**Hand-over after the visit to the hobby distributor**

They want a small tracked vehicle chassis, sold bare, for people who build their own robots. It needs two tracks and its own electric drive, and steers by running the tracks at different speeds. The buyer adds battery and controller. They expect to take 5,000 a year.

**What it must do**
- Carry 0.3 kg of battery and boards, with room for a board 100 mm wide between the tracks.
- Run at 0.15 m/s or more on 6 V.
- Turn on the spot with that load, for as long as the user likes, on dry indoor floors with friction up to 0.8.
- Keep 18 mm clear under the frame, for cables and door sills.
- Stay within 230 mm long, 200 mm wide and 85 mm high, and under 600 g without battery.
- Let the user mend a damaged track with hand tools, without buying a whole new one.

**What it must fit**

It joins our construction system: M4 clearance holes at 9.5 mm, 11 mm square sockets and 4 mm axles. Its wheels should also be usable in the system's other kits, with 6 mm wide MXL belts (2.032 mm pitch) and module 0.5 gears.

**Money**

The distributor's shelf price leaves us about €22 to make one, drives included. New tooling is the part that worries me.

**Our side**

We mould plastic construction-kit parts. Our presses take parts up to 180 mm long, and our toolroom builds moulds with two moving side cores at most. Assembly is by hand at a bench, with ordinary keys and screwdrivers.

**Design reasoning**

**1. What the floor asks of each drive**

I allow 525 g for the chassis. With the payload it weighs 0.825 kg, or 8.1 N. Turning on the spot drags both tracks sideways.

- The weight rests under the four wheels, 133 mm apart along tracks 150.5 mm apart, so 100.4 mm from the centre. In a steady turn the friction there points along that radius.
- Its part along each track is 0.8 × 4.05 × 66.5 / 100.4 = 2.1 N, or 0.07 N m at a 33.9 mm driving radius.
- Coarse links also lift the chassis as they pass under a wheel: at most 4 N a side × 13.3 mm = 0.05 N m.
- With the track's own drag I estimate 0.18 N m per drive, still to be tested.

**2. Wheel and link are sized together**

The wheel must take MXL belts, so its teeth may as well drive the track. I give each link twelve teeth of the wheel and a 26.6 mm pitch, then choose how many links close round a wheel.

- Six (72 teeth): the axle sinks to 26 mm, and a 28.3 mm high side plate clears the floor by only 12 mm.
- Ten (120 teeth): the track stands about 92 mm high, over the 85 mm limit.
- Eight (96 teeth, 61.6 mm over the tips) fits both limits.

Five pitches make 133 mm, which is also fourteen grid steps, so both axles fall on the hole grid. Eighteen links close the loop.

Beside the belt teeth runs a band of 118 standard module 0.5 gear teeth, 0.5 × (118 + 2) = 60 mm over the tips. With 120 it would measure 61 mm and cut 0.4 mm into the seated links. Cutting 120 teeth low would clear them, but a partner would have to sit 0.5 mm closer than standard.

**3. Pinned links instead of a belt**

A one-piece belt would run more smoothly. But one tear scraps it, and its mould must hold a ring about 152 mm across. Pinned links need one small mould, and the user can replace a single link.

The link is TPU of Shore 95 A, for grip. Its 1.5 mm steel pin is tight in the fork (1.3 mm hole) and free in the tongue (1.7 mm). Two rows of horns 8.4 mm apart straddle the 8 mm rim and keep the track on.

**4. Motors at opposite corners**

Each gearmotor lies across the frame and turns its wheel directly. It is 53.7 mm long, plus 4 mm of solder tags. Two in line at one end need 115.4 mm between the side plates before any lead is bent. That means thirteen grid steps and a width of 199.5 mm, with 175 g of motor at one end.

At diagonally opposite corners they pass each other inside eleven steps, 104.5 mm. The weight balances, and the two sides are the same assembly turned half round, so no moulded part is handed.

**5. Gearbox ratio**

I take a 25 mm gearmotor at 78:1, rated 0.2 N m at 60 rpm with a 0.39 N m peak. Eight links a turn give 213 mm, so it runs at 0.21 m/s. The fuse in its lead takes at most 0.55 A × 0.6 Ω = 0.33 V, which leaves about 0.20 m/s. The same motor at 47:1 would give about 0.2 × 47/78 = 0.12 N m, short of the 0.18 needed.

Rated pull is 0.2 / 0.0339 = 5.9 N per track, and 11.5 N at the peak.

**6. Tension without a tensioner**

At peak pull the tight run gains 5.75 N and the slack run loses as much. I therefore set 6 N in each run, 12 N on the wheel, which just keeps the slack run taut when freshly set. TPU relaxes, so a test must show how soon step 8 has to be repeated.

Sliding the idler would mean moving two bearings together. The gearmotor is already one rigid unit, so it slides in slots in the side plate: 1.8 mm in to close the track, 3 mm out to tension it. Links are moulded 0.18 mm short of pitch; at about 33 N/mm, 6 N draws them to length.

**7. Holding wheels that overhang**

*Drive side.* The wheel's middle is 23 mm outside the gearbox face. On the gearbox bush alone, the outer edge would carry 28.2/7.7 = 3.7 times the wheel load. A bearing nose on the motor adapter lengthens the base to 15.7 mm. The nose then takes 1.8 times the load, 22 N, and the gearbox 0.8 times.

*Idler side.* A 4 mm stainless shaft runs in two acetal inserts, one in the side plate and one in a small plate 12 mm inside it. With 0.2 mm play, a single 4.8 mm bearing would let the wheel lean 2.4°; the pair, 21.6 mm end to end, allows 0.5°. Shaft bending is 12 N × 18.2 mm / 6.3 mm³ = 35 MPa.

*Hubs.* A separate acetal hub plate has a D-bore for the shaft and a square boss for the wheel. The flat presses it with 25 MPa at rated torque and 48 at peak. An M3 set screw fixes it, so nothing is hammered on through a gearbox.

**8. Frame**

The side plates are 161.3 mm long, within the press. Two cross plates sit on four corner brackets, level with the side plates' top edges. All plates are 4 mm ABS, three holes wide. The whole payload in the middle of one cross plate gives 3 N × 104 mm / 4 / 42 mm³, about 2 MPa.

**9. Where the money goes**

A plain idler wheel would be a simpler part but needs another mould. One wheel and one hub plate serve all four corners, one bracket all four joints, one side plate both sides.

**Making**

- Side, cross and idler plates, brackets: moulded ABS. The brackets need two slides.
- Wheels, hub plates, adapters, inserts: moulded acetal, because they bear on steel shafts or carry teeth. The hub plate needs one slide, then drilling and tapping in a jig.
- Track links: moulded TPU, with a slide from each side for the pin holes.
- Idler shafts: sawn from bright 303 rod, faced, with two flats milled.
- Bought: gearmotors, track pins, M4 screws and nuts, M3 motor and set screws, nylon spacers and sleeves, washers, brass collars, capacitors, resettable fuses, leads, plugs, clips. The M4 and motor screws have polyamide locking patches, since liquid thread lock cracks ABS.

**Wiring**

Each motor gets a 100 nF capacitor, a resettable fuse on its dotted tag, and a red and a black 24 AWG lead to a keyed plug under the nearest cross plate. The motors face opposite ways, so their leads are swapped at the tags: plus on red is forward on both. The fuse therefore sits in the red lead on the right and in the black one on the left, and protects the motor equally in either.

**Assembly**

1. Screw two brackets under each cross plate.
2. Press in the axle inserts; screw each idler plate to its side plate over the spacers, with a flat of each nut toward the axle.
3. Solder capacitor, fuse and leads to each gearmotor, one lead to the fuse's free leg. Fit gearmotor and adapter, slid fully in, screws loose.
4. Lay nuts in the brackets' pockets and screw on both sides, on a flat table.
5. Screw hub plates to wheels. Slide on the drive wheels and tighten their set screws.
6. Fix each idler wheel to its shaft, add the sleeve, push the shaft in, and set washer and collar against a 0.4 mm shim.
7. Pin eighteen links into a strip, wrap it round the wheels and close it with the last pin.
8. Pull the gearmotor out to 12 N on a spring balance. Tighten its screws with a 2 mm ball-end key through the wheel's two free holes.

For a track repair, loosen those screws, slide the gearmotor in, push out two pins, change the link and repeat step 8.

**Check against the brief**

| Target | Verdict |
|---|---|
| 230 × 200 × 85 mm | Met: about 215 × 181 × 76 at the worst link position, with both gearmotors slid fully out |
| Under 600 g | 525 g estimated from part sizes; to be weighed |
| 0.3 kg payload | Met: about 2 MPa in a cross plate, or 6 if the holes' edges triple it, against roughly 40 at which ABS yields; low enough for a lasting load too |
| Board 100 mm wide | Met: 120.5 mm between the tracks |
| 0.15 m/s | Met: about 0.20 m/s at rated load |
| Turn on the spot | 0.18 N m estimated against 0.2 rated; to be tested with the full load at friction 0.8, until motor and fuse warm no further |
| 18 mm clearance | Met: 21 mm at the lowest point of the ride |
| System fit | Axles open: the hub takes a 4 mm axle only with a 3.5 mm flat, so plain round ones need a flat milled or a round-bored hub. Met for holes (4.2 mm at 9.5 mm), sockets (11 mm), belts (96 MXL grooves, 6 mm wide) and gears: the band's 118 standard teeth run at standard centres, for instance with 34 teeth four grid steps away, 0.5 × (118 + 34) / 2 = 38 mm. A partner on the same holes needs two teeth more than it would beside 120 |
| Track repair by hand | Provided for; pin removal to be tested |
| Part length, side cores | Met: 161.3 mm, two at most |
| Ordinary bench tools | Enough for all screws and nuts. Soldering, pressing pins and the spring balance go beyond them; our bench has to confirm these |
| €22 | Not costed; shared moulds and unhanded parts serve it. Nine moulds, the bought parts and the bench time have to be priced at 5,000 a year before release |

**Trade-offs I accept**

- The chassis can bob up to 2.6 mm over each link.
- A stalled motor draws 2.2 A and would overload the gearbox. The buyer's controller must limit each motor to 1 A. Without that limit a blocked motor takes 13 W and gets hot enough to burn fingers, so each motor has a resettable fuse that holds 0.75 A and trips at 1.5 A. Before release it must be tested beside a warm motor, to carry the rated 0.55 A without end and to trip on a stall. It is too slow to save the gearbox, and once tripped it is itself too hot to touch, so it stands free behind the motor, over 10 mm from any plate. Both hazards stay open: the fuse needs a heatproof guard, not yet in the model, and the distributor must be asked to state the 1 A limit to every buyer.
- Tension is set by hand; about 1.4 mm of travel remains for wear at worst.
- With the gearmotor fully in, it passes the nearest bracket by only about 0.1 mm. That is less than the play of its screws, so the two may touch, and the bracket's edge has still to be drawn narrower there.
- Screw heads stand 1.5 mm proud, because the grid holes have only a small chamfer.

design.py (build123d, millimetres) builds the pieces and their assembly, and ends with product, the parts list, where each made piece names the folder of its shop programs. Its other words: bodies: what moves as one, the first standing still; joins: how the copies of a body hold; joints: a tree, each at 0 in the pose drawn; loops: pins that close a linkage; couples: gears, screws, belts and cables; rolls: how it runs on the floor; cables: drawn only; order: each copy with the way it comes from, and how far; show: about six seconds of the product at work; along: threaded on before the wire is fixed; carries: the load of its use; yearly: how many are made in a year; spec: the ratings, loads, sizes and flows of such a product; drives: what moves each axis; tools: tool points with their payload. Part 1 of 2:

FILE: design.py
"""Tracked mini tank chassis: a frame of perforated plates, two gearmotors at opposite corners, two tracks of pinned links."""

from math import acos, asin, atan2, cos, degrees, hypot, pi, radians, sin, tan

from build123d import *


# Plates of the construction system
GRID = 9.5
PLATE_GAP = 0.2  # plates are this much under a whole number of grid steps
PLATE_W = 3 * GRID - PLATE_GAP
PLATE_T, PLATE_CORNER, PLATE_EDGE = 4, 3.5, 0.5
HOLE, HOLE_CHAMFER = 4.2, 0.4  # for M4
SQUARE = 11
SQUARE_PLAY, SQUARE_CORNER = 0.2, 0.5  # of what plugs into a square hole
PLUG_IN = SQUARE - SQUARE_PLAY
CRUSH, CRUSH_RIB_R, CRUSH_LEAD = 0.2, 0.5, 1  # a moulded press fit grips on ribs, by twice the moulding tolerance
SIDE_HOLES, CROSS_HOLES, IDLER_HOLES = 17, 11, 3
DRAFT = 0.5
LEAD_IN = 0.3

# Fasteners: DIN 965 countersunk cross screws, which stand proud on the holes' chamfers, and ISO 4032 nuts
SCREW_D, SCREW_L, LONG_SCREW_L = 4, 12, 25
HEAD_D, HEAD_RIM, THREAD_PITCH = 7.2, 0.4, {4: 0.7, 3: 0.5}
HEAD_H = HEAD_RIM + (HEAD_D - SCREW_D) / 2
HEAD_PROUD = (HEAD_D - HOLE) / 2 - HOLE_CHAMFER + HEAD_RIM
NUT_AF, NUT_H = 7, 3.2
SET_SCREW_D, SET_SCREW_L, HUB_SET_SCREW_L, SET_SCREW_KEY = 3, 3, 6, 1.5  # ISO 4026 M3, in the collars with thread lock, and in the hubs

# Corner bracket
BRACKET_T, BRACKET_DEPTH = 3, 22.5
BRACKET_TOP = PLATE_W / 2 - PLATE_T
BRACKET_RIB_T, BRACKET_RIB_TOP, BRACKET_RIB_FOOT, BRACKET_RIB_X = 1.8, 5, 1, 4.2
NUT_POCKET_AF, NUT_POCKET_FLOOR = 7.1, 2  # a closed hexagon holds each side nut on all six flats
NUT_PAD_T, NUT_PAD_FOOT = 4.6, -5.6

# Wheel: 96 grooves for MXL (2.032 mm pitch) beside a band of module 0.5 gear teeth
MXL_TEETH, MXL_R = 96, 30.8
MXL_STEP = 360 / MXL_TEETH
GROOVE_DEPTH, GROOVE_FLOOR, GROOVE_MOUTH = 0.75, 0.85, 1.4
RIM_W, RIM_BORE, RIM_DRAFT = 8, 53, 0.15
BAND_W, BAND_MODULE, BAND_TEETH = 2, 0.5, 118  # standard teeth, and few enough to clear the rack of a seated link
WEB_T, WEB_CHAMFER = 3, 1.5
WEB_FACE = RIM_W / 2 - BAND_W
DISC_D = 26.5
SPOKES, SPOKE_ANGLE = 4, 45
HUB_SCREW_R = 13.5
DIMPLE_D, DIMPLE_DEPTH, DIMPLE_R, PIP_D = 3, 0.4, 21.5, 1

# Hub plate
HUB_T, HUB_W, HUB_EAR_R, HUB_WAIST_R, HUB_EDGE = 2.5, 16.5, 4.3, 5, 0.4
SLIT_W, SLIT_END = 0.9, 3.6

# Its boss is closed all round, and lies on the shaft's flat for 14 mm beside the set screw: 25 MPa at rated torque, 48 at peak
BOSS_L, BOSS_D, BOSS_SQUARE_L = 14, 9, 3.5
HUB_BORE = 4.1  # slides on by hand, so that nothing is pressed through the gearbox or a collar
LAND_ANGLE, LAND_SPAN = 45, 30  # the set screw pushes the shaft onto two lands, which like the flat have no draft
LUG_W, LUG_REACH, LUG_PLAY, HUB_SET_SCREW_Z = 5.4, 7.5, 0.3, -11
LUG_CORE_W, LUG_CORE_L, LUG_CORE_FLOOR = 2.2, 8, 3.8

# Idler
SHAFT_D, SHAFT_L = 4, 55
FLAT_ACROSS = 3.5
FLAT_L, COLLAR_FLAT_L = 17, 9  # the hub stops on the end of its flat
FLAT_X = SHAFT_D / 2 - FLAT_ACROSS
SPACER_L = 12
SPACER_D, SLEEVE_L = 7, 6  # stock nylon spacers for M4; the short one lies between the idler's hub and its outer bearing
INSERT_BORE, INSERT_RIB_SPACING, INSERT_POCKET_L = 4.2, 6, 3.5
CORE_WALL, CORE_RIB, CORE_CORNER = 1.2, 1, 0.4  # of the insert's pockets
INSERT_FLANGE, INSERT_FLANGE_T, INSERT_FLANGE_CORNER = 11.8, 0.8, 0.8
WASHER_D, WASHER_BORE, WASHER_T = 9, 4.3, 0.8  # ISO 7089 M4
COLLAR_D, COLLAR_L, COLLAR_BORE = 8, 5, 4.1
END_PLAY = 0.4  # the hub's sleeve stops the axle, and the collar is pushed up to a shim of this thickness

# Track: five pitches from axle to axle, and four links round each wheel
LINKS, LINKS_ON_RUN = 18, 5
LINKS_ON_WHEEL = LINKS // 2 - LINKS_ON_RUN
WHEELBASE = (SIDE_HOLES - 3) * GRID
PITCH = WHEELBASE / LINKS_ON_RUN
FOLD = 180 / LINKS_ON_WHEEL
PIN_CIRCLE_R = PITCH / 2 / sin(radians(FOLD / 2))
LINK_R = PITCH / 2 / tan(radians(FOLD / 2))
LINK_W, LINK_T, LINK_EDGE = 30, 4, 0.4
WING_START, WING_CORNER = 4.8, 1
FORK_NOSE, FORK_CORNER, FORK_ROUND = 3, 2, 1.8
HORN_GAP, HORN_SPACING, HORN_H, HORN_ROUND = 8.4, 10, 6.5, 0.9
TONGUE_W, NOTCH_W, NOTCH_BACK = HORN_GAP, HORN_GAP + 0.5, 3.8
HORN_BASE, HORN_TIP = (5, 4), (3.2, 2.2)
MXL_PITCH, RACK_TEETH = 2.032, 13  # to a link; folded round a wheel, a link takes 12 of its teeth
RACK_FLOOR, RACK_MOUTH = 0.85, 1.35
RACK_Z = LINK_R - MXL_R  # the wheel's tips bear on the floors of the rack, 0.7 under the link's face
RACK_GROOVES = range(-6, 5)  # from the link's middle
EYE_R = 1.7  # round the tongue's hole the rack is shallower
TREAD_H, TREAD_W, TREAD_REACH, TREAD_SPACING, TREAD_EDGE = 1, 3.2, 14.5, 10, 0.4
TREAD_ANGLE, TREAD_TAPER = 43, 15
MARK_D, MARK_DEPTH, MARK_BACK = 5.5, 0.15, 1.7  # a shallow round mark on each arm of the fork
PIN_D = 1.5  # ISO 2338
FORK_HOLE, TONGUE_HOLE = 1.3, 1.7
# The links are TPU of Shore 95 A, about 33 N/mm each, moulded at 13 MXL teeth; 6 N in each run draws them into pitch
LINK_STRETCH = PITCH - RACK_TEETH * MXL_PITCH
TONGUE_HOLE_X = (TONGUE_HOLE - PIN_D) / 2 + LINK_STRETCH
# Each gearmotor slides in slots: in, to close its track slack, then out until a spring balance shows 12 N on the wheel.
# With all play taken up and the plates sprung it then stands 0.7 out, +-0.9 for links that are all 0.1 long or short,
# which leaves 1.4 or more for wear and set
TAKE_UP_IN, TAKE_UP_OUT = 1.8, 3

# Gearmotor 25GA-370, the long-shaft version, since the shaft ends in the hub's face
GEARBOX_D, GEARBOX_L, GEARBOX_COVER_L, GEARBOX_SEAM = 25, 23, 15, 0.25
CAN_D, CAN_L = 24.4, 30.7
MOTOR_BACK = -GEARBOX_L - CAN_L
TAG_R, TAG_W, TAG_T, TAG_L, TAG_ANGLE = 9, 2, 0.4, 4, 45
PLUS_MARK_D, PLUS_MARK_DEPTH, PLUS_MARK_ANGLE = 1.6, 0.3, 18
CRIMP_W, CRIMP_DEPTH = 3, 0.8

# Its face, and the adapter that holds it
MOTOR_SCREW_D, MOTOR_SCREW_L, MOTOR_SCREW_PITCH, MOTOR_SCREW_HOLE = 3, 12, 17, 3.4
MOTOR_HEAD_D, MOTOR_HEAD_H, MOTOR_WASHER_D, MOTOR_WASHER_T = 5.5, 2, 7, 0.5  # DIN 7984 M3
MOTOR_KEY, MOTOR_KEY_DEPTH = 2, 1.5  # with the track on, a ball-end key reaches them through the wheel's two free holes, turned upright
BUSH_D, BUSH_OUT = 7, 2.5
RING_D, RING_T = 6, 0.5
ADAPTER_T, ADAPTER_W, ADAPTER_EAR_R = 3, 15, 4.5
ADAPTER_LIP_L, ADAPTER_LIP_W, ADAPTER_PILOT = 3.5, 5, 7.1
NOSE_D, NOSE_L, NOSE_BORE = 8, 6.5, 4.1  # the drive shaft's outer bearing: it takes 1.8 x the wheel's load, and leaves 0.8 x to the gearbox

# Inside the gearbox: six spur meshes, 78.08:1
FRONT_T, BASE_T, GEARBOX_WALL = 5, 3, 0.4
GEAR_MODULE, GEAR_SHIFT = 0.4, 0.3
MOTOR_TEETH, CLUSTER_TEETH, PINION_TEETH, OUTPUT_TEETH = 12, 22, 10, 24
FIRST_CLUSTER, SECOND_CLUSTER, LATER_CLUSTER = (CLUSTER_TEETH, 12), (20, PINION_TEETH), (CLUSTER_TEETH, PINION_TEETH)  # wheel and pinion
CLUSTER_SET = [FIRST_CLUSTER, SECOND_CLUSTER, *[LATER_CLUSTER] * 3]
CLUSTERS, GEAR_W, GEAR_STEP, GEAR_PLAY = len(CLUSTER_SET), 2, 2.4, 0.1
GEAR_PIN_D, GEAR_PIN_BOSS_D, GEAR_PIN_SEAT = 1.5, 2.6, 2
GEAR_PIN_R = GEAR_MODULE * (MOTOR_TEETH + CLUSTER_TEETH) / 2
GEAR_PIN_SPREAD = degrees(asin(GEAR_MODULE * (PINION_TEETH + CLUSTER_TEETH) / 4 / GEAR_PIN_R))
GEAR_PIN_ANGLES = (90 - GEAR_PIN_SPREAD, 90 + GEAR_PIN_SPREAD)
POST_D, POST_R, POST_ANGLES = 3.5, 9, (215, 325)
RUNNING_PLAY = 0.04

# Inside the motor
CAN_T, CAP_T = 0.8, 3.5
MAGNET_T, MAGNET_L, MAGNET_ANGLE = 2.6, 16, 130
ROTOR_D, ROTOR_L, ROTOR_FRONT, ROTOR_HUB_D = 17, 13, 7, 5
ROTOR_SHAFT_D, ROTOR_SPACER_D, ROTOR_END_GAP = 2, 3.4, 0.5
POLES, POLE_W, POLE_SHOE_T, POLE_ANGLE = 3, 3, 1.2, 100
COIL_T, COIL_FROM, COIL_L = 1.8, 2.6, 3.8
COMMUTATOR_D, COMMUTATOR_L = 4, 4
BRUSH_POST_H, BRUSH_W, BRUSH_T = 2.5, 1.5, 0.2
ROTOR_BUSH_D, ROTOR_BUSH_L, BUSH_POCKET_D, BUSH_POCKET_H = 5.5, 2, 6.5, 1.2

# Motor leads
LEAD_D, LEAD_BEND = 1.4, 6  # 24 AWG
PLUG_L, PLUG_W, PLUG_H, PLUG_WALL, PLUG_PITCH, PLUG_PIN = 14, 7.5, 5.5, 1, 2.5, 0.7
PLUG_X, PLUG_Y = 34, 13
CLIP_L, CLIP_W, CLIP_T = 9, 16, 1.2
CAPACITOR_D, CAPACITOR_T, CAPACITOR_LEG, CAPACITOR_OUT = 5, 2, 0.5, 2.5
FUSE_D, FUSE_T, FUSE_LEG, FUSE_PITCH = 10.5, 3, 0.5, 5

# Layout: forward is -x, so the left side is -y
LEFT, RIGHT = -1, 1
SIDES = (LEFT, RIGHT)
TRACK_PHASE = {LEFT: 6, RIGHT: -6}  # how far the pins on the wheels stand anticlockwise of upright, seen from the left
DRIVE_TEETH_ON = {LEFT: -3, RIGHT: 25}  # each wheel's ears, in teeth from there
IDLER_TEETH_ON = {LEFT: 31, RIGHT: 21}
TRACK_CLEAR = 4  # from the side plate
AXLE_X = WHEELBASE / 2
AXLE_Z = PIN_CIRCLE_R * cos(radians(TRACK_PHASE[LEFT])) + LINK_T / 2 + TREAD_H
CROSS_X = 4 * GRID
INNER_Y = CROSS_HOLES * GRID / 2
OUTER_Y = INNER_Y + PLATE_T
TRACK_Y = OUTER_Y + TRACK_CLEAR + LINK_W / 2
HUB_Y = TRACK_Y + WEB_FACE
SHAFT_END_Y = HUB_Y - BOSS_L + FLAT_L
IDLER_PLATE_Y = INNER_Y - SPACER_L - PLATE_T
DECK_Z = AXLE_Z + PLATE_W / 2
DECK_SCREW_IN = 1.5 * GRID

PAIR = (-1, 1)
ON_FLOOR = (Align.CENTER, Align.CENTER, Align.MIN)
HANGING = (Align.CENTER, Align.CENTER, Align.MAX)


def polar(radius, angle):
    return radius * cos(radians(angle)), radius * sin(radians(angle))


def gear_sketch(module, teeth, shift, backlash=0.04):
    """Involute teeth of 20 degrees, the first on +x."""
    pitch_r, pressure = module * teeth / 2, radians(20)
    base_r, tip_r, root_r = pitch_r * cos(pressure), pitch_r + module * (1 + shift), pitch_r - module * (1.25 - shift)
    thickness = module * (pi / 2 + 2 * shift * tan(pressure)) - backlash
    radii = [max(base_r, root_r), (max(base_r, root_r) + tip_r) / 2, tip_r]
    halves = [degrees(thickness / 2 / pitch_r + tan(pressure) - pressure - tan(acos(base_r / r)) + acos(base_r / r)) for r in radii]
    edges = []
    for k in range(teeth):
        middle, following = 360 * k / teeth, 360 * (k + 1) / teeth
        rising, falling = ([polar(r, middle + way * h) for r, h in zip(radii, halves)] for way in PAIR)
        gap = [polar(root_r, middle + halves[0]), polar(root_r, following - halves[0])]
        if base_r > root_r:
            gap = [falling[0], *gap, polar(base_r, following - halves[0])]
        edges += [Edge.make_three_point_arc(*rising), Edge.make_line(rising[2], falling[2]), Edge.make_three_point_arc(*falling[::-1])]
        edges += [Edge.make_line(a, b) for a, b in zip(gap, gap[1:])]
    return Face(Wire(edges))


def eared_sketch(ear_at, ear_r, width, waist_r):
    """A lozenge with a round ear at each end of x."""
    waist_at = width / 2 - waist_r
    normal = degrees(acos((waist_r - ear_r) / hypot(ear_at, waist_at)) - atan2(waist_at, ear_at))
    ear, waist = Vector(ear_at, 0) + Vector(polar(ear_r, normal)), Vector(0, waist_at) + Vector(polar(waist_r, normal))
    with BuildSketch() as lozenge:
        with BuildLine():
            for way in (1, -1):
                ThreePointArc((way * ear.X, ear.Y), (way * (ear_at + ear_r), 0), (way * ear.X, -ear.Y))
                ThreePointArc((waist.X, way * waist.Y), (0, way * width / 2), (-waist.X, way * waist.Y))
                for up in (1, -1):
                    Line((way * ear.X, up * ear.Y), (way * waist.X, up * waist.Y))
        make_face()
    return lozenge.sketch


def sector_sketch(inner, outer, angle):
    """Part of a ring, even about +x."""
    with BuildSketch() as sector:
        with BuildLine():
            for r in (inner, outer):
                ThreePointArc(polar(r, -angle / 2), (r, 0), polar(r, angle / 2))
            for way in PAIR:
                Line(polar(inner, way * angle / 2), polar(outer, way * angle / 2))
        make_face()
    return sector.sketch


def pockets_sketch(side, bore):
    """Four pockets that core a square plug round its bore."""
    with BuildSketch() as pockets:
        Rectangle(side - 2 * CORE_WALL, side - 2 * CORE_WALL)
        Circle(bore / 2 + CORE_RIB, mode=Mode.SUBTRACT)
        for turn in (0, 90):
            Rectangle(side, CORE_RIB, rotation=turn, mode=Mode.SUBTRACT)
        fillet(pockets.vertices(), CORE_CORNER)
    return pockets.sketch


def crush_rib(length):
    """Hangs from z = 0, and runs out in a lead-in."""
    with BuildPart() as rib:
        Cylinder(CRUSH_RIB_R, length, align=HANGING)
        chamfer(rib.edges().sort_by(Axis.Z)[0], CRUSH_LEAD, CRUSH_RIB_R / 2, reference=rib.faces().filter_by(GeomType.CYLINDER)[0])
    return rib.part


def mouths(part, diameter):
    """The rims of all round holes of that diameter."""
    return part.edges().filter_by(GeomType.CIRCLE).filter_by(lambda e: abs(e.radius - diameter / 2) < 0.001)


def perforated_plate(holes, motor_slots=False):
    """Three rows of holes along x, with a square hole second from each end."""
    squares = {(holes - 3) / 2 * GRID * way for way in PAIR}
    grid = [((column - (holes - 1) / 2) * GRID, row * GRID) for column in range(holes) for row in (-1, 0, 1)]
    slotted = [max(squares)] if motor_slots else []
    with BuildPart() as plate:
        with BuildSketch():
            RectangleRounded(holes * GRID - PLATE_GAP, PLATE_W, PLATE_CORNER)
        extrude(amount=PLATE_T / 2, both=True)
        fillet(plate.edges().filter_by(Plane.XY), PLATE_EDGE)
        with Locations([(x, y) for x, y in grid if x not in (slotted if y else squares)]):
            Hole(HOLE / 2)
        chamfer(mouths(plate, HOLE), HOLE_CHAMFER)
        with Locations([(x, 0) for x in squares]):
            Box(SQUARE, SQUARE, PLATE_T, mode=Mode.SUBTRACT)
        for x in slotted:  # over and under the drive axle for the gearbox's screws, with a relief for its bush
            with BuildSketch():
                with Locations((x + (TAKE_UP_OUT - TAKE_UP_IN) / 2, 0)), GridLocations(0, MOTOR_SCREW_PITCH, 1, 2):
                    SlotCenterToCenter(TAKE_UP_IN + TAKE_UP_OUT, MOTOR_SCREW_HOLE)
                with Locations((x + TAKE_UP_OUT, 0)):
                    Circle(ADAPTER_PILOT / 2)
            extrude(amount=PLATE_T, both=True, mode=Mode.SUBTRACT)
    return plate.part


def make_side_plate():
    return perforated_plate(SIDE_HOLES, motor_slots=True)


def make_cross_plate():
    return perforated_plate(CROSS_HOLES)


def make_idler_plate():
    return perforated_plate(IDLER_HOLES)


def nut_pockets_sketch():
    with BuildSketch(Plane.XZ.offset(-NUT_POCKET_FLOOR)) as pockets, GridLocations(2 * GRID, 0, 2, 1):
        RegularPolygon(NUT_POCKET_AF / 2, 6, major_radius=False, rotation=90)
    return pockets.sketch


def make_corner_bracket():
    """Its back (y = 0) lies on a side plate, its top under a cross plate; the origin is between the side screws."""
    under, foot, half = BRACKET_TOP - BRACKET_T, -PLATE_W / 2, PLATE_W / 2
    lean = tan(radians(DRAFT))
    slim = (under - foot) * lean
    with BuildPart() as bracket:
        with BuildSketch(Plane.YZ) as section:
            back = [(0, BRACKET_TOP), (0, foot), (BRACKET_T + foot * lean, foot), (BRACKET_T + under * lean, under)]
            Polygon(*back, (BRACKET_DEPTH, under), (BRACKET_DEPTH, BRACKET_TOP), align=None)
            fillet(section.vertices().sort_by_distance((BRACKET_T, under, 0))[0], BRACKET_T / 2)
        extrude(amount=half, both=True)
        for way in PAIR:
            with BuildSketch(Plane.YZ.offset(way * BRACKET_RIB_X)):
                Polygon((0, under), (0, NUT_PAD_FOOT), (NUT_PAD_T + NUT_PAD_FOOT * lean, NUT_PAD_FOOT), (NUT_PAD_T + under * lean, under), align=None)
            extrude(amount=way * (half - BRACKET_RIB_X))
        with BuildSketch(Plane.XZ):
            Polygon((slim - half, foot), (half - slim, foot), (half, under), (half, BRACKET_TOP), (-half, BRACKET_TOP), (-half, under), align=None)
        extrude(amount=-BRACKET_DEPTH, mode=Mode.INTERSECT)
        for way in PAIR:
            for z, thick, out in ((under, BRACKET_RIB_T, BRACKET_RIB_TOP), (foot, BRACKET_RIB_T - 2 * slim, BRACKET_RIB_FOOT)):
                with BuildSketch(Plane.XY.offset(z)), Locations((way * BRACKET_RIB_X, 0)):
                    Rectangle(thick, BRACKET_T + out, align=(Align.CENTER, Align.MIN))
            loft()
        with Locations((0, DECK_SCREW_IN, under)):
            Box(SQUARE, SQUARE, BRACKET_T, align=ON_FLOOR, mode=Mode.SUBTRACT)
        with Locations(Plane((0, DECK_SCREW_IN, under), x_dir=(1, 0, 0), z_dir=(0, 0, -1))), GridLocations(2 * GRID, 0, 2, 1):
            CounterSinkHole(HOLE / 2, HOLE / 2 + HOLE_CHAMFER, BRACKET_T, 90)
        with Locations(Plane.XZ), GridLocations(GRID, 0, 3, 1):
            Hole(HOLE / 2, 2 * BRACKET_T)
        extrude(nut_pockets_sketch(), amount=-NUT_PAD_T, mode=Mode.SUBTRACT)
    return bracket.part


def make_axle_insert():
    """The idler's bearing: a cored square plug that is pressed into a plate up to its flange; the axle's sleeve and collar keep it there."""
    rib = crush_rib(PLATE_T - LEAD_IN)
    with BuildPart() as insert:
        with BuildSketch():
            RectangleRounded(PLUG_IN, PLUG_IN, SQUARE_CORNER)
        extrude(amount=-PLATE_T)
        chamfer(insert.edges().group_by(Axis.Z)[0], LEAD_IN)
        with PolarLocations((SQUARE + CRUSH) / 2 - CRUSH_RIB_R, 4), GridLocations(0, INSERT_RIB_SPACING, 1, 2):
            add(rib)
        with BuildSketch():
            RectangleRounded(INSERT_FLANGE, INSERT_FLANGE, INSERT_FLANGE_CORNER)
        extrude(amount=INSERT_FLANGE_T)
        Hole(INSERT_BORE / 2)
        chamfer(mouths(insert, INSERT_BORE), LEAD_IN)
        extrude(Plane.XY.offset(-PLATE_T) * pockets_sketch(PLUG_IN, INSERT_BORE), amount=INSERT_POCKET_L, mode=Mode.SUBTRACT)
    return insert.part


def make_motor_adapter():
    """Two lips centre it on the gearbox's 7 mm bush and slide along y in the square hole; two M3 screws, 17 mm apart, clamp it there."""
    with BuildPart() as adapter:
        extrude(eared_sketch(MOTOR_SCREW_PITCH / 2, ADAPTER_EAR_R, ADAPTER_W, HUB_WAIST_R), amount=ADAPTER_T)
        with BuildSketch() as lips:
            Rectangle(PLUG_IN, ADAPTER_LIP_W)
            Circle(ADAPTER_PILOT / 2, mode=Mode.SUBTRACT)
            fillet(lips.vertices(), SQUARE_CORNER)
        extrude(amount=-ADAPTER_LIP_L)
        chamfer(adapter.edges().group_by(Axis.Z)[0], LEAD_IN)
        with BuildSketch():
            Circle(NOSE_D / 2)
        extrude(amount=NOSE_L, taper=2 * DRAFT)
        Hole(NOSE_BORE / 2)
        chamfer(mouths(adapter, NOSE_BORE), LEAD_IN)
        with GridLocations(MOTOR_SCREW_PITCH, 0, 2, 1):
            Hole(MOTOR_SCREW_HOLE / 2)
    return adapter.part


def make_wheel():
    """The gear band faces out (+z); an MXL tooth lies on +x."""
    bore, root = RIM_BORE / 2, MXL_R - GROOVE_DEPTH
    mouth, floor = degrees(GROOVE_MOUTH / 2 / MXL_R), degrees(GROOVE_FLOOR / 2 / root)
    groove = [(MXL_R, -mouth), (root, -floor), (root, floor), (MXL_R, mouth)]
    grooved = Face(Wire.make_polygon([polar(r, (k + 0.5) * MXL_STEP + a) for k in range(MXL_TEETH) for r, a in groove]))
    face = Plane.XY.offset(WEB_FACE)
    with BuildPart() as web:
        with Locations(face):
            Cylinder(DISC_D / 2, WEB_T, align=HANGING)
        for k in range(SPOKES):
            with BuildSketch(Plane.XZ.rotated((0, 0, 360 * k / SPOKES - SPOKE_ANGLE / 2))):
                inner, outer, back = DISC_D / 2 - 1, bore + 2 * RIM_DRAFT, WEB_FACE - WEB_T
                Polygon((inner, back), (outer, back), (outer, WEB_FACE + WEB_CHAMFER), (outer - WEB_CHAMFER, WEB_FACE), (inner, WEB_FACE), align=None)
            revolve(axis=Axis.Z, revolution_arc=SPOKE_ANGLE)
        with Locations(face):
            Box(SQUARE, SQUARE, WEB_T, rotation=(0, 0, 45), align=HANGING, mode=Mode.SUBTRACT)
            # One corner of the square is opened for the hub's lug
            Box(LUG_REACH + LUG_PLAY, LUG_W + 2 * LUG_PLAY, WEB_T, align=(Align.MAX, Align.CENTER, Align.MAX), mode=Mode.SUBTRACT)
            with PolarLocations(HUB_SCREW_R, SPOKES):
                Hole(HOLE / 2)
            with PolarLocations(DIMPLE_R, 2):
                Cone(DIMPLE_D / 2 - DIMPLE_DEPTH, DIMPLE_D / 2, DIMPLE_DEPTH, align=HANGING, mode=Mode.SUBTRACT)
                Cone(PIP_D / 2 + DIMPLE_DEPTH / 2, PIP_D / 2, DIMPLE_DEPTH, align=HANGING)
    with BuildPart() as wheel:
        extrude(face * grooved, amount=RIM_W - BAND_W, dir=(0, 0, -1))
        extrude(face * gear_sketch(BAND_MODULE, BAND_TEETH, 0), amount=BAND_W, dir=(0, 0, 1))
        with BuildSketch(Plane.XZ):
            Polygon((0, -RIM_W / 2), (bore + RIM_DRAFT, -RIM_W / 2), (bore, WEB_FACE), (bore + RIM_DRAFT, RIM_W / 2), (0, RIM_W / 2), align=None)
        revolve(axis=Axis.Z, mode=Mode.SUBTRACT)
        add(web.part)
    return wheel.part


def lug_core():
    """Hollows the hub's lug from -x, between the plate and the set screw."""
    with BuildPart() as core:
        with BuildSketch(Plane.YZ.offset(-LUG_CORE_FLOOR)) as section:
            Rectangle(LUG_CORE_W, LUG_CORE_L, align=(Align.CENTER, Align.MAX))
            fillet(section.vertices().group_by(Axis.Y)[0], 2 * SQUARE_CORNER)
        extrude(amount=-HUB_SCREW_R - HUB_EAR_R)
    return core.part


def make_hub_plate(tapped=True):
    """z = 0 bears on the wheel's web. The D-bore takes a 4 mm shaft with a 3.5 mm flat; the slit points to +x."""
    core, widest = lug_core(), HUB_BORE / 2 + (BOSS_L + HUB_T) * tan(radians(DRAFT))
    land = sector_sketch(HUB_BORE / 2, BOSS_D / 2, LAND_SPAN)
    with BuildPart() as bore:
        with Locations((0, 0, -BOSS_L)):
            Cone(widest, HUB_BORE / 2, BOSS_L + HUB_T, align=ON_FLOOR)
        with BuildSketch():
            with Locations((FLAT_X, 0)):
                Rectangle(SHAFT_D, SHAFT_D, align=(Align.MAX, Align.CENTER))
            for way in PAIR:
                add(land, rotation=way * LAND_ANGLE)
        extrude(amount=BOSS_L, both=True, mode=Mode.SUBTRACT)
        # Lead-in
        with BuildSketch(Plane.XY.offset(-BOSS_L)):
            Circle(widest + LEAD_IN)
            with Locations((FLAT_X - LEAD_IN - widest + HUB_BORE / 2, 0)):
                Rectangle(SHAFT_D, SHAFT_D, align=(Align.MAX, Align.CENTER), mode=Mode.SUBTRACT)
        extrude(amount=2 * LEAD_IN, taper=45)
    with BuildPart() as hub:
        extrude(eared_sketch(HUB_SCREW_R, HUB_EAR_R, HUB_W, HUB_WAIST_R), amount=HUB_T)
        fillet(hub.edges().group_by(Axis.Z)[-1], HUB_EDGE)
        # The square drives the wheel; the boss runs on behind it, with a lug for the set screw
        with BuildSketch():
            RectangleRounded(PLUG_IN, PLUG_IN, SQUARE_CORNER, rotation=45)
        extrude(amount=-BOSS_SQUARE_L)
        chamfer(hub.edges().group_by(Axis.Z)[0], LEAD_IN)
        for z in (0, -BOSS_L):
            slim = -z * tan(radians(DRAFT))
            with BuildSketch(Plane.XY.offset(z)):
                Circle(BOSS_D / 2 - slim)
                RectangleRounded(LUG_REACH + BOSS_L * tan(radians(DRAFT)) - slim, LUG_W - 2 * slim, SQUARE_CORNER, align=(Align.MAX, Align.CENTER))
        loft(ruled=True)
        add(core, mode=Mode.SUBTRACT)
        add(bore.part, mode=Mode.SUBTRACT)
        with BuildSketch():
            SlotOverall(SLIT_END, SLIT_W, align=(Align.MIN, Align.CENTER))
        extrude(amount=HUB_T, mode=Mode.SUBTRACT)
        with Locations((0, 0, HUB_T)), PolarLocations(HUB_SCREW_R, 2):
            CounterSinkHole(HOLE / 2, HOLE / 2 + HOLE_CHAMFER, HUB_T, 90)
        if tapped:
            with Locations(Plane.YZ), Locations((0, HUB_SET_SCREW_Z)):
                Cylinder(SET_SCREW_D / 2, 2 * LUG_REACH, align=HANGING, mode=Mode.SUBTRACT)
    return hub.part


def guide_horn():
    with BuildPart() as horn:
        for z, size in ((0, HORN_BASE), (HORN_H, HORN_TIP)):
            with BuildSketch(Plane.XY.offset(z)):
                Rectangle(*size)
        loft()
        fillet(horn.edges().filter_by_position(Axis.Z, HORN_H / 4, HORN_H), HORN_ROUND)
    return horn.part


def chevron():
    """One rib of the tread, with its point at the origin."""
    corner = Vector(TREAD_REACH / tan(radians(TREAD_ANGLE)), TREAD_REACH)
    heel = corner + Vector(polar(TREAD_W, TREAD_ANGLE - 90))
    crotch = (TREAD_W / sin(radians(TREAD_ANGLE)), 0)
    with BuildPart() as rib:
        with BuildSketch():
            Polygon((0, 0), (corner.X, -corner.Y), (heel.X, -heel.Y), crotch, (heel.X, heel.Y), (corner.X, corner.Y), align=None)
        extrude(amount=-TREAD_H, taper=TREAD_TAPER)
        fillet(rib.edges().group_by(Axis.Z)[0], TREAD_EDGE)
    return rib.part


def make_track_link():
    """x runs from the tongue's pin to the fork's, and +z faces the wheel."""
    fork_end = PITCH + FORK_NOSE
    horn, tread = guide_horn(), chevron()
    half_groove = [(RACK_FLOOR / 2, RACK_Z), (RACK_MOUTH / 2, LINK_T / 2)]
    with BuildPart() as link:
        # Body and fork
        with BuildSketch() as plan:
            with Locations((WING_START, 0)):
                Rectangle(fork_end - WING_START, LINK_W, align=(Align.MIN, Align.CENTER))
            fillet(plan.vertices().group_by(Axis.X)[-1], FORK_CORNER)
            fillet(plan.vertices().group_by(Axis.X)[0], WING_CORNER)
        extrude(amount=LINK_T / 2, both=True)
        fillet(link.edges().filter_by(Plane.XY), LINK_EDGE)
        with BuildSketch(Plane.XZ) as side:
            Rectangle(fork_end, LINK_T, align=(Align.MIN, Align.CENTER))
            fillet(side.vertices().group_by(Axis.X)[-1], FORK_ROUND)
        extrude(amount=LINK_W, both=True, mode=Mode.INTERSECT)
        with Locations((PITCH - NOTCH_BACK, 0)):
            Box(PITCH, NOTCH_W, LINK_T, align=(Align.MIN, Align.CENTER, Align.CENTER), mode=Mode.SUBTRACT)
        with Locations((PITCH - MARK_BACK, 0, LINK_T / 2)), GridLocations(0, (LINK_W + NOTCH_W) / 2, 1, 2):
            Cylinder(MARK_D / 2, MARK_DEPTH, align=HANGING, mode=Mode.SUBTRACT)
        # Tongue
        with BuildSketch(Plane.XZ):
            SlotCenterPoint((WING_START, 0), (0, 0), LINK_T)
        extrude(amount=TONGUE_W / 2, both=True)
        # The MXL rack runs along the middle of the flat inner face, and on over the tongue
        with BuildSketch(Plane.XZ):
            with Locations([(PITCH / 2 + k * MXL_PITCH, 0) for k in RACK_GROOVES]):
                Polygon(*half_groove, *[(-u, v) for u, v in half_groove[::-1]], align=None)
            with Locations((TONGUE_HOLE_X, 0)):
                Circle(EYE_R, mode=Mode.SUBTRACT)
        extrude(amount=HORN_GAP / 2, both=True, mode=Mode.SUBTRACT)
        # Guide horns inside, tread outside
        with Locations((PITCH / 2, 0, LINK_T / 2)), GridLocations(HORN_SPACING, HORN_GAP + HORN_BASE[1], 2, 2):
            add(horn)
        with Locations([(k * TREAD_SPACING, 0, -LINK_T / 2) for k in range(2)]):
            add(tread)
        # The pin is tight in the fork, and pulls on the nose's side of the tongue's wider hole; a cone at each mouth leads it in
        for x, hole in ((TONGUE_HOLE_X, TONGUE_HOLE), (PITCH, FORK_HOLE)):
            with Locations(Plane.XZ), Locations((x, 0)):
                Hole(hole / 2, LINK_W)
            chamfer(mouths(link, hole), LEAD_IN)
    return link.part


def make_idler_shaft():
    """The hub's end is at z = 0; the flats for hub and collar face -x."""
    with BuildPart() as shaft:
        Cylinder(SHAFT_D / 2, SHAFT_L, align=HANGING)
        chamfer(shaft.edges().filter_by(GeomType.CIRCLE), LEAD_IN)
        for top, length in ((0, FLAT_L), (COLLAR_FLAT_L - SHAFT_L, COLLAR_FLAT_L)):
            with Locations((FLAT_X, 0, top)):
                Box(SHAFT_D, SHAFT_D, length, align=(Align.MAX, Align.CENTER, Align.MAX), mode=Mode.SUBTRACT)
    return shaft.part


# Bought: the gearmotor. z = 0 is its face, and its shaft points to +z


def gear_level(number):
    """The underside of the gears of one mesh, counted from the motor's."""
    return -GEARBOX_L + BASE_T + GEAR_STEP - GEAR_W + number * GEAR_STEP


def make_gearbox_cover():
    with BuildPart() as cover:
        Cylinder(GEARBOX_D / 2, GEARBOX_COVER_L, align=HANGING)
        chamfer(cover.edges().filter_by(GeomType.CIRCLE), GEARBOX_SEAM)
        with Locations((0, 0, -FRONT_T)):
            Cylinder(GEARBOX_D / 2 - GEARBOX_WALL, GEARBOX_L, align=HANGING, mode=Mode.SUBTRACT)
            for pin, angle in enumerate(GEAR_PIN_ANGLES):  # bosses that keep the cluster gears down
                with Locations(polar(GEAR_PIN_R, angle)):
                    Cylinder(GEAR_PIN_BOSS_D / 2, -FRONT_T - gear_level(CLUSTERS + (CLUSTERS + pin) % 2), align=HANGING)
        Hole(BUSH_D / 2)
        with GridLocations(MOTOR_SCREW_PITCH, 0, 2, 1):
            Hole(MOTOR_SCREW_D / 2)
        with Locations([(*polar(GEAR_PIN_R, angle), -FRONT_T + GEAR_PIN_SEAT) for angle in GEAR_PIN_ANGLES]):
            Cylinder(GEAR_PIN_D / 2, GEARBOX_L, align=HANGING, mode=Mode.SUBTRACT)
    return cover.part


def make_gearbox_base():
    """With its two posts and the two pins of the cluster gears."""
    floor = -GEARBOX_L + BASE_T
    with BuildPart() as base:
        with Locations((0, 0, -GEARBOX_L)):
            Cylinder(GEARBOX_D / 2, GEARBOX_L - GEARBOX_COVER_L, align=ON_FLOOR)
            chamfer(base.edges().filter_by(GeomType.CIRCLE), GEARBOX_SEAM)
            Hole(BUSH_POCKET_D / 2)
        with Locations((0, 0, floor)):
            Cylinder(GEARBOX_D / 2 - GEARBOX_WALL, GEARBOX_L, align=ON_FLOOR, mode=Mode.SUBTRACT)
            with Locations([polar(POST_R, angle) for angle in POST_ANGLES]):
                Cylinder(POST_D / 2, -FRONT_T - floor, align=ON_FLOOR)
            for pin, angle in enumerate(GEAR_PIN_ANGLES):
                with Locations(polar(GEAR_PIN_R, angle)):
                    Cylinder(GEAR_PIN_BOSS_D / 2, gear_level(pin) - GEAR_PLAY - floor, align=ON_FLOOR)
                    Cylinder(GEAR_PIN_D / 2, -FRONT_T + GEAR_PIN_SEAT - GEAR_PLAY - floor, align=ON_FLOOR)
    return base.part


def make_output_bush():
    with BuildPart() as bush:
        with Locations((0, 0, BUSH_OUT)):
            Cylinder(BUSH_D / 2, BUSH_OUT - gear_level(CLUSTERS + 1), align=HANGING)
        Hole((SHAFT_D + RUNNING_PLAY) / 2)
    return bush.part


def make_output_shaft():
    """With the last gear and the retaining ring; the flat faces -x."""
    end = SHAFT_END_Y - INNER_Y
    with BuildPart() as shaft:
        with Locations((0, 0, end)):
            Cylinder(SHAFT_D / 2, end - gear_level(CLUSTERS), align=HANGING)
        chamfer(shaft.edges().sort_by(Axis.Z)[-1], LEAD_IN)
        with Locations((FLAT_X, 0, end)):
            Box(SHAFT_D, SHAFT_D, FLAT_L, align=(Align.MAX, Align.CENTER, Align.MAX), mode=Mode.SUBTRACT)
        with BuildSketch(Plane.XY.offset(gear_level(CLUSTERS))):
            add(gear_sketch(GEAR_MODULE, OUTPUT_TEETH, -GEAR_SHIFT))
        extrude(amount=GEAR_STEP - GEAR_PLAY)
        with Locations((0, 0, BUSH_OUT + GEAR_PLAY)):
            Cylinder(RING_D / 2, RING_T, align=ON_FLOOR)
    return shaft.part


def cluster_gear(wheel_teeth, pinion_teeth):
    with BuildPart() as cluster:
        extrude(gear_sketch(GEAR_MODULE, wheel_teeth, -GEAR_SHIFT), amount=GEAR_W)
        extrude(gear_sketch(GEAR_MODULE, pinion_teeth, GEAR_SHIFT), amount=2 * GEAR_STEP - GEAR_PLAY)
        Hole((GEAR_PIN_D + RUNNING_PLAY) / 2)
    return cluster.part


def make_first_cluster_gear():
    return cluster_gear(*FIRST_CLUSTER)


def make_second_cluster_gear():
    return cluster_gear(*SECOND_CLUSTER)


def make_cluster_gear():
    return cluster_gear(*LATER_CLUSTER)


def make_motor_pinion():
    with BuildPart() as pinion:
        extrude(gear_sketch(GEAR_MODULE, MOTOR_TEETH, GEAR_SHIFT), amount=GEAR_W)
        Hole(ROTOR_SHAFT_D / 2)
    return pinion.part


def make_motor_can():
    with BuildPart() as can:
        with Locations((0, 0, -GEARBOX_L)):
            Cylinder(CAN_D / 2, CAN_L, align=HANGING)
            fillet(can.edges().sort_by(Axis.Z)[-1], CAN_T)
            Cylinder(BUSH_POCKET_D / 2, BUSH_POCKET_H, align=ON_FLOOR)
            Hole(ROTOR_BUSH_D / 2)
        with Locations((0, 0, -GEARBOX_L - CAN_T)):
            Cylinder(CAN_D / 2 - CAN_T, CAN_L, align=HANGING, mode=Mode.SUBTRACT)
        with Locations((0, 0, MOTOR_BACK)):  # the rim is notched where it is crimped on the end cap
            Box(CAN_D, CRIMP_W, CRIMP_DEPTH, align=ON_FLOOR, mode=Mode.SUBTRACT)
    return can.part


def make_magnet():
    with BuildPart() as magnet:
        with BuildSketch(Plane.XY.offset(-GEARBOX_L - ROTOR_FRONT - ROTOR_L / 2)):
            add(sector_sketch(CAN_D / 2 - CAN_T - MAGNET_T, CAN_D / 2 - CAN_T, MAGNET_ANGLE))
        extrude(amount=MAGNET_L / 2, both=True)
    return magnet.part


def make_end_cap():
    """Carries the rear bush and, on x, the two brushes; a dot marks the plus tag, on +x."""
    with BuildPart() as cap:
        with Locations((0, 0, MOTOR_BACK)):
            Cylinder(CAN_D / 2 - CAN_T, CAP_T, align=ON_FLOOR)
            Cylinder(BUSH_POCKET_D / 2, BUSH_POCKET_H, align=HANGING)
            Cylinder(ROTOR_BUSH_D / 2, CAP_T, align=ON_FLOOR, mode=Mode.SUBTRACT)
            with GridLocations(2 * TAG_R, 0, 2, 1):
                Box(TAG_T, TAG_W, CAP_T, align=ON_FLOOR, mode=Mode.SUBTRACT)
            with Locations(polar(TAG_R, PLUS_MARK_ANGLE)):
                Cylinder(PLUS_MARK_D / 2, PLUS_MARK_DEPTH, align=ON_FLOOR, mode=Mode.SUBTRACT)
    return cap.part


def make_brush():
    """A solder tag that runs through the end cap, and its leaf to the commutator."""
    inside = MOTOR_BACK + CAP_T
    with BuildPart() as brush:
        with Locations((TAG_R, 0, MOTOR_BACK - TAG_L)):
            Box(TAG_T, TAG_W, TAG_L + CAP_T + BRUSH_POST_H, align=ON_FLOOR)
        with Locations((TAG_R, 0, inside)):
            Box(TAG_T, COMMUTATOR_D + 2 * TAG_T, BRUSH_POST_H, align=ON_FLOOR)
        with Locations((TAG_R, COMMUTATOR_D / 2, inside + BRUSH_POST_H)):
            Box(TAG_R + COMMUTATOR_D / 4, BRUSH_T, BRUSH_W, align=(Align.MAX, Align.MIN, Align.MAX))
    return brush.part


def make_rotor_bush():
    with BuildPart() as bush:
        Cylinder(ROTOR_BUSH_D / 2, ROTOR_BUSH_L, align=ON_FLOOR)
        Hole((ROTOR_SHAFT_D + RUNNING_PLAY) / 2)
    return bush.part


def make_rotor():
    """Shaft, spacer, three-pole core and commutator."""
    front = -GEARBOX_L - ROTOR_FRONT
    with BuildPart() as rotor:
        with Locations((0, 0, MOTOR_BACK + ROTOR_END_GAP)):
            Cylinder(ROTOR_SHAFT_D / 2, gear_level(0) + GEAR_W - MOTOR_BACK - ROTOR_END_GAP, align=ON_FLOOR)
        with Locations((0, 0, MOTOR_BACK + CAP_T + GEAR_PLAY)):
            Cylinder(COMMUTATOR_D / 2, COMMUTATOR_L, align=ON_FLOOR)
        with Locations((0, 0, front)):
            Cylinder(ROTOR_SPACER_D / 2, ROTOR_FRONT - CAN_T - GEAR_PLAY, align=ON_FLOOR)
        with BuildSketch(Plane.XY.offset(front)):
            Circle(ROTOR_HUB_D / 2)
            with PolarLocations(0, POLES):
                Rectangle(ROTOR_D / 2 - POLE_SHOE_T / 2, POLE_W, align=(Align.MIN, Align.CENTER))
                add(sector_sketch(ROTOR_D / 2 - POLE_SHOE_T, ROTOR_D / 2, POLE_ANGLE))
        extrude(amount=-ROTOR_L)
    return rotor.part


def make_coil():
    """The winding on the pole on +x."""
    with BuildPart() as coil:
        with BuildSketch(Plane.YZ.offset(COIL_FROM)), Locations((0, -GEARBOX_L - ROTOR_FRONT - ROTOR_L / 2)):
            RectangleRounded(POLE_W + 2 * COIL_T, ROTOR_L + 2 * COIL_T, COIL_T)
            Rectangle(POLE_W, ROTOR_L, mode=Mode.SUBTRACT)
        extrude(amount=COIL_L)
    return coil.part


# Bought: leads and fasteners


def make_capacitor():
    """A ceramic disc whose legs are spread to the motor's tags."""
    with BuildPart() as capacitor:
        Cylinder(CAPACITOR_D / 2, CAPACITOR_T)
        fillet(capacitor.edges().filter_by(GeomType.CIRCLE), CAPACITOR_T / 3)
        Cylinder(CAPACITOR_LEG / 2, 2 * TAG_R - TAG_T, rotation=(0, 90, 0))
        with GridLocations(2 * (TAG_R - TAG_T), 0, 2, 1):  # the ends are hooked flat on the tags
            Box(TAG_T, TAG_W, TAG_W)
    return capacitor.part


def make_fuse():
    """A disc behind the motor. z = 0 is the tip of the dotted tag, on +x: one leg is bent round it, the other takes the lead."""
    reach = TAG_R + TAG_T / 2 + FUSE_LEG
    with BuildPart() as fuse:
        with Locations((0, FUSE_PITCH / 2, -FUSE_LEG / 2)):
            Cylinder(FUSE_D / 2, FUSE_T, align=HANGING)
        with Locations((0, 0, 0), (0, FUSE_PITCH, 0)):
            Box(reach, FUSE_LEG, FUSE_LEG, align=(Align.MIN, Align.CENTER, Align.MAX))
        with Locations((reach, 0, -FUSE_LEG)):
            Box(FUSE_LEG, TAG_W, FUSE_LEG + TAG_W, align=(Align.MAX, Align.CENTER, Align.MIN))
    return fuse.part


def make_plug():
    """Two ways: the leads enter at x = 0, the keyed mouth is at +x, and z = 0 lies on the clip."""
    with BuildPart() as plug:
        Box(PLUG_L, PLUG_W, PLUG_H, align=(Align.MIN, Align.CENTER, Align.MAX))
        with Locations((PLUG_L / 2, 0, -PLUG_H / 2)):
            Box(PLUG_L / 2, PLUG_W - 2 * PLUG_WALL, PLUG_H - 2 * PLUG_WALL, align=(Align.MIN, Align.CENTER, Align.CENTER), mode=Mode.SUBTRACT)
            Box(PLUG_L / 2, PLUG_WALL, (PLUG_H - PLUG_WALL) / 2, align=(Align.MIN, Align.CENTER, Align.MAX), mode=Mode.SUBTRACT)
            with GridLocations(0, PLUG_PITCH, 1, 2):
                Box(PLUG_L / 3, PLUG_PIN, PLUG_PIN, align=(Align.MIN, Align.CENTER, Align.CENTER))
    return plug.part


def make_plug_clip():
    """A self-adhesive clip; z = 0 is its sticky face."""
    with BuildPart() as clip:
        Box(CLIP_W, CLIP_W, CLIP_T, align=HANGING)
        Box(CLIP_L, PLUG_W + 2 * CLIP_T, PLUG_H + 2 * CLIP_T, align=HANGING)
        with Locations((0, 0, -CLIP_T)):
            Box(CLIP_L, PLUG_W, PLUG_H, align=HANGING, mode=Mode.SUBTRACT)
            Box(CLIP_L, PLUG_W - CLIP_T, PLUG_H + CLIP_T, align=HANGING, mode=Mode.SUBTRACT)
    return clip.part


def countersunk_screw(length):
    """DIN 965; z = 0 is the top of the head."""
    d, head_r, tip = SCREW_D, HEAD_D / 2, THREAD_PITCH[SCREW_D] / 2
    with BuildPart() as screw:
        with BuildSketch(Plane.XZ):
            shank = [(0, -length), (d / 2 - tip, -length), (d / 2, tip - length), (d / 2, -HEAD_H)]
            Polygon((0, 0), *shank, (head_r, -HEAD_RIM), (head_r, 0), align=None)
        revolve(axis=Axis.Z)
        for turn in (0, 90):
            with BuildSketch(Plane.XZ.rotated((0, 0, turn))):
                Polygon((-0.6 * d, 0), (-0.15 * d, -0.55 * d), (0.15 * d, -0.55 * d), (0.6 * d, 0), align=None)
            extrude(amount=0.11 * d, both=True, mode=Mode.SUBTRACT)
        Cone(0.1 * d, 0.32 * d, 0.5 * d, align=HANGING, mode=Mode.SUBTRACT)
    return screw.part


def make_screw():
    return countersunk_screw(SCREW_L)


def make_long_screw():
    return countersunk_screw(LONG_SCREW_L)


def make_motor_screw():
    """A low socket head with a captive washer, which bears on z = 0."""
    with BuildPart() as screw:
        Cylinder(MOTOR_SCREW_D / 2, MOTOR_SCREW_L - MOTOR_WASHER_T, align=HANGING)
        chamfer(screw.edges().sort_by(Axis.Z)[0], THREAD_PITCH[MOTOR_SCREW_D] / 2)
        Cylinder(MOTOR_WASHER_D / 2, MOTOR_WASHER_T, align=ON_FLOOR)
        with Locations((0, 0, MOTOR_WASHER_T)):
            Cylinder(MOTOR_HEAD_D / 2, MOTOR_HEAD_H, align=ON_FLOOR)
        with BuildSketch(Plane.XY.offset(MOTOR_WASHER_T + MOTOR_HEAD_H)):
            RegularPolygon(MOTOR_KEY / 2, 6, major_radius=False)
        extrude(amount=-MOTOR_KEY_DEPTH, mode=Mode.SUBTRACT)
    return screw.part


def make_nut():
    with BuildPart() as nut:
        with BuildSketch():
            RegularPolygon(NUT_AF / 2, 6, major_radius=False)
        extrude(amount=NUT_H)
        with BuildSketch(Plane.XZ) as turned:
            with Locations((SCREW_D / 2, 0)):
                Rectangle((NUT_AF - SCREW_D) / 2 + NUT_H / 4, NUT_H, align=(Align.MIN, Align.MIN))
            chamfer(turned.vertices().group_by(Axis.X)[-1], NUT_H / 4)
        revolve(axis=Axis.Z, mode=Mode.INTERSECT)
    return nut.part


def ring(outside, bore, length):
    with BuildPart() as part:
        Cylinder(outside / 2, length, align=ON_FLOOR)
        Hole(bore / 2)
    return part.part


def make_washer():
    return ring(WASHER_D, WASHER_BORE, WASHER_T)


def make_spacer():
    return ring(SPACER_D, HOLE, SPACER_L)


def make_axle_sleeve():
    return ring(SPACER_D, HOLE, SLEEVE_L)


def make_collar():
    """z = 0 is its thrust face; the set screw comes from -x."""
    with BuildPart() as collar:
        add(ring(COLLAR_D, COLLAR_BORE, COLLAR_L))
        chamfer([*mouths(collar, COLLAR_D), *mouths(collar, COLLAR_BORE)], LEAD_IN)
        with Locations(Plane.YZ), Locations((0, COLLAR_L / 2)):
            Cylinder(SET_SCREW_D / 2, COLLAR_D, align=HANGING, mode=Mode.SUBTRACT)
    return collar.part


def socket_set_screw(length):
    with BuildPart() as screw:
        Cylinder(SET_SCREW_D / 2, length, align=HANGING)
        chamfer(screw.edges().sort_by(Axis.Z)[0], THREAD_PITCH[SET_SCREW_D] * 0.7)
        with BuildSketch():
            RegularPolygon(SET_SCREW_KEY / 2, 6, major_radius=False)
        extrude(amount=-min(0.4 * length, 2), mode=Mode.SUBTRACT)
    return screw.part


def make_set_screw():
    return socket_set_screw(SET_SCREW_L)


def make_hub_set_screw():
    return socket_set_screw(HUB_SET_SCREW_L)


def make_track_pin():
    with BuildPart() as pin:
        Cylinder(PIN_D / 2, LINK_W, align=ON_FLOOR)
        chamfer(pin.edges().filter_by(GeomType.CIRCLE), PIN_D / 10)
    return pin.part


# Places


def beside(side, x, y, angle=0):
    """On the level of the axles, y out from the middle: z points outward, and x lies at that angle, seen from the left."""
    along, up = polar(1, angle)
    return Plane((x, side * y, AXLE_Z), x_dir=(along, 0, up), z_dir=(0, side, 0)).location


def wheel_angle(side, driven):
    return TRACK_PHASE[side] + MXL_STEP * (DRIVE_TEETH_ON if driven else IDLER_TEETH_ON)[side]


def on_axle(side, driven, y):
    """On a wheel's axle, and turned with it."""
    return beside(side, side * AXLE_X * (1 if driven else -1), y, wheel_angle(side, driven))


def on_motor(side):
    """The gearbox's face, with its screws one above the other."""
    return beside(side, side * AXLE_X, INNER_Y, 90)


def on_can(side):
    return on_motor(side) * Rot(0, 0, -TAG_ANGLE)


def gear_train(side):
    """The places of the cluster gears, from the output back, and last the motor's pinion, each turned into mesh with the one before."""
    centre, angle, teeth = (0, 0), side * (90 - wheel_angle(side, True)), OUTPUT_TEETH
    places = []
    for level in range(CLUSTERS - 1, -2, -1):
        following = polar(GEAR_PIN_R, GEAR_PIN_ANGLES[level % 2]) if level >= 0 else (0, 0)
        wheel, pinion = CLUSTER_SET[level] if level >= 0 else (None, MOTOR_TEETH)
        line = degrees(atan2(following[1] - centre[1], following[0] - centre[0]))
        centre, angle, teeth = following, line + 180 + (180 - (angle - line) * teeth) / pinion, wheel
        places.append(on_motor(side) * Location((*centre, gear_level(max(level, 0))), angle))
    return places


def on_rotor(side):
    return gear_train(side)[-1] * Pos(0, 0, -gear_level(0))


def track_pins(side):
    """The hinges of one track, clockwise from under the rear wheel as seen from the left."""
    half = [Vector(AXLE_X - k * PITCH, 0) + Vector(polar(PIN_CIRCLE_R, TRACK_PHASE[side] - 90)) for k in range(LINKS_ON_RUN)]
    half += [Vector(-AXLE_X, 0) + Vector(polar(PIN_CIRCLE_R, TRACK_PHASE[side] - 90 - k * FOLD)) for k in range(LINKS_ON_WHEEL)]
    return [Vector(way * p.X, side * TRACK_Y, AXLE_Z + way * p.Y) for way in (1, -1) for p in half]


def hinge_folds(side, turn=0):
    """How far each hinge of a track is folded when its wheels have turned so far forward."""
    passed, rest = divmod(TRACK_PHASE[side] + turn + FOLD / 2, FOLD)
    half = [rest, *[0] * (LINKS_ON_RUN - 1), FOLD - rest, *[FOLD] * (LINKS_ON_WHEEL - 1)]
    return [half[(k - int(passed)) % len(half)] for k in range(LINKS)]


def link_places(side):
    pins = track_pins(side)
    return [Plane(a, x_dir=b - a, z_dir=(b - a).cross(Vector(0, -1, 0))).location for a, b in zip(pins, pins[1:] + pins[:1])]

def on_flat(z, length):
    """A set screw of that length, with its tip on a shaft's flat."""
    return Location((FLAT_X - length, 0, z), (0, -90, 0))


def on_bracket(side, x):
    return Location((x, side * INNER_Y, AXLE_Z), 90 + 90 * side)


def on_clip(side):
    """Under the cross plate next to that side's motor, with x toward the middle."""
    return Location((side * PLUG_X, -side * PLUG_Y, DECK_Z - PLATE_T), 90 + 90 * side)


def on_plug(side):
    return on_clip(side) * Pos(-PLUG_L / 2, 0, -CLIP_T)


WHEELS = [(side, driven) for side in SIDES for driven in (True, False)]
BRACKETS = [(side, way * CROSS_X) for side in SIDES for way in PAIR]
FLIP = Rot(180, 0, 0)

if __name__ == "__main__":
    side_plate, cross_plate, idler_plate, bracket = make_side_plate(), make_cross_plate(), make_idler_plate(), make_corner_bracket()
    spacer, insert, adapter, idler_shaft, collar = make_spacer(), make_axle_insert(), make_motor_adapter(), make_idler_shaft(), make_collar()
    wheel, hub, link, pin = make_wheel(), make_hub_plate(), make_track_link(), make_track_pin()
    cover, base, output_bush, output_shaft = make_gearbox_cover(), make_gearbox_base(), make_output_bush(), make_output_shaft()
    cluster, pinion, can, magnet, cap = make_cluster_gear(), make_motor_pinion(), make_motor_can(), make_magnet(), make_end_cap()
    brush, rotor_bush, rotor, coil = make_brush(), make_rotor_bush(), make_rotor(), make_coil()
    capacitor, fuse, plug, clip = make_capacitor(), make_fuse(), make_plug(), make_plug_clip()
    screw, long_screw, motor_screw, nut = make_screw(), make_long_screw(), make_motor_screw(), make_nut()
    washer, sleeve, set_screw, hub_set_screw = make_washer(), make_axle_sleeve(), make_set_screw(), make_hub_set_screw()
    first_cluster, second_cluster = make_first_cluster_gear(), make_second_cluster_gear()

    deck_screws = [on_bracket(*b) * Pos(way * GRID, DECK_SCREW_IN, BRACKET_TOP) for b in BRACKETS for way in PAIR]
    side_screws = [beside(side, x + way * GRID, OUTER_Y) for side, x in BRACKETS for way in PAIR]
    hub_screws = [on_axle(*w, HUB_Y) * Pos(way * HUB_SCREW_R, 0, 0) for w in WHEELS for way in PAIR]
    idler_screws = [beside(side, -side * AXLE_X + way * GRID, OUTER_Y) for side in SIDES for way in PAIR]
    inserts = [place for side in SIDES for place in (beside(side, -side * AXLE_X, OUTER_Y), beside(side, -side * AXLE_X, IDLER_PLATE_Y) * FLIP)]
    washers = [on_axle(side, False, IDLER_PLATE_Y - INSERT_FLANGE_T - END_PLAY / 2) * FLIP for side in SIDES]
    collars = [place * Pos(0, 0, WASHER_T) for place in washers]
    links = [place for side in SIDES for place in link_places(side)]

    assembly = Compound(children=[
        *[beside(side, 0, INNER_Y + PLATE_T / 2, 90 - 90 * side) * side_plate for side in SIDES],  # Side plate
        *[Location((way * CROSS_X, 0, DECK_Z - PLATE_T / 2), 90) * cross_plate for way in PAIR],  # Cross plate
        *[on_bracket(*b) * bracket for b in BRACKETS],  # Corner bracket
        *[beside(side, -side * AXLE_X, IDLER_PLATE_Y + PLATE_T / 2) * idler_plate for side in SIDES],  # Idler plate
        *[place * Pos(0, 0, -PLATE_T - SPACER_L) * spacer for place in idler_screws],  # Spacer
        *[place * insert for place in inserts],  # Axle insert
        *[on_motor(side) * Pos(0, 0, PLATE_T) * adapter for side in SIDES],  # Motor adapter
        *[on_axle(*w, TRACK_Y) * wheel for w in WHEELS],  # Wheel
        *[on_axle(*w, HUB_Y) * hub for w in WHEELS],  # Hub plate
        *[on_axle(*w, HUB_Y) * on_flat(HUB_SET_SCREW_Z, HUB_SET_SCREW_L) * hub_set_screw for w in WHEELS],  # Hub set screw
        *[on_axle(side, False, SHAFT_END_Y) * idler_shaft for side in SIDES],  # Idler shaft
        *[on_axle(side, False, HUB_Y - BOSS_L - SLEEVE_L) * sleeve for side in SIDES],  # Axle sleeve
        *[place * washer for place in washers],  # Thrust washer
        *[place * collar for place in collars],  # Collar
        *[place * on_flat(COLLAR_L / 2, SET_SCREW_L) * set_screw for place in collars],  # Set screw
        *[place * link for place in links],  # Track link
        *[place * Location((PITCH, LINK_W / 2, 0), (90, 0, 0)) * pin for place in links],  # Track pin
        *[on_motor(side) * cover for side in SIDES],  # Gearbox cover
        *[on_motor(side) * base for side in SIDES],  # Gearbox base
        *[on_motor(side) * output_bush for side in SIDES],  # Output bush
        *[on_axle(side, True, INNER_Y) * output_shaft for side in SIDES],  # Output shaft
        *[place * cluster for side in SIDES for place in gear_train(side)[:-3]],  # Cluster gear
        *[gear_train(side)[-3] * second_cluster for side in SIDES],  # Second cluster gear
        *[gear_train(side)[-2] * first_cluster for side in SIDES],  # First cluster gear
        *[gear_train(side)[-1] * pinion for side in SIDES],  # Motor pinion
        *[on_can(side) * can for side in SIDES],  # Motor can
        *[on_can(side) * Rot(0, 0, 90 * way) * magnet for side in SIDES for way in PAIR],  # Motor magnet
        *[on_can(side) * cap for side in SIDES],  # Motor end cap
        *[on_can(side) * Rot(0, 0, turn) * brush for side in SIDES for turn in (0, 180)],  # Brush terminal
        *[on_can(side) * Pos(0, 0, z) * rotor_bush for side in SIDES for z in (-GEARBOX_L - CAN_T, MOTOR_BACK + CAP_T - ROTOR_BUSH_L)],  # Rotor bush
        *[on_rotor(side) * rotor for side in SIDES],  # Motor rotor
        *[on_rotor(side) * Rot(0, 0, 360 * k / POLES) * coil for side in SIDES for k in range(POLES)],  # Rotor coil
        *[on_can(side) * Pos(0, 0, MOTOR_BACK - CAPACITOR_OUT) * capacitor for side in SIDES],  # Capacitor
        *[on_can(side) * Pos(0, 0, MOTOR_BACK - TAG_L) * fuse for side in SIDES],  # Fuse
        *[on_clip(side) * clip for side in SIDES],  # Plug clip
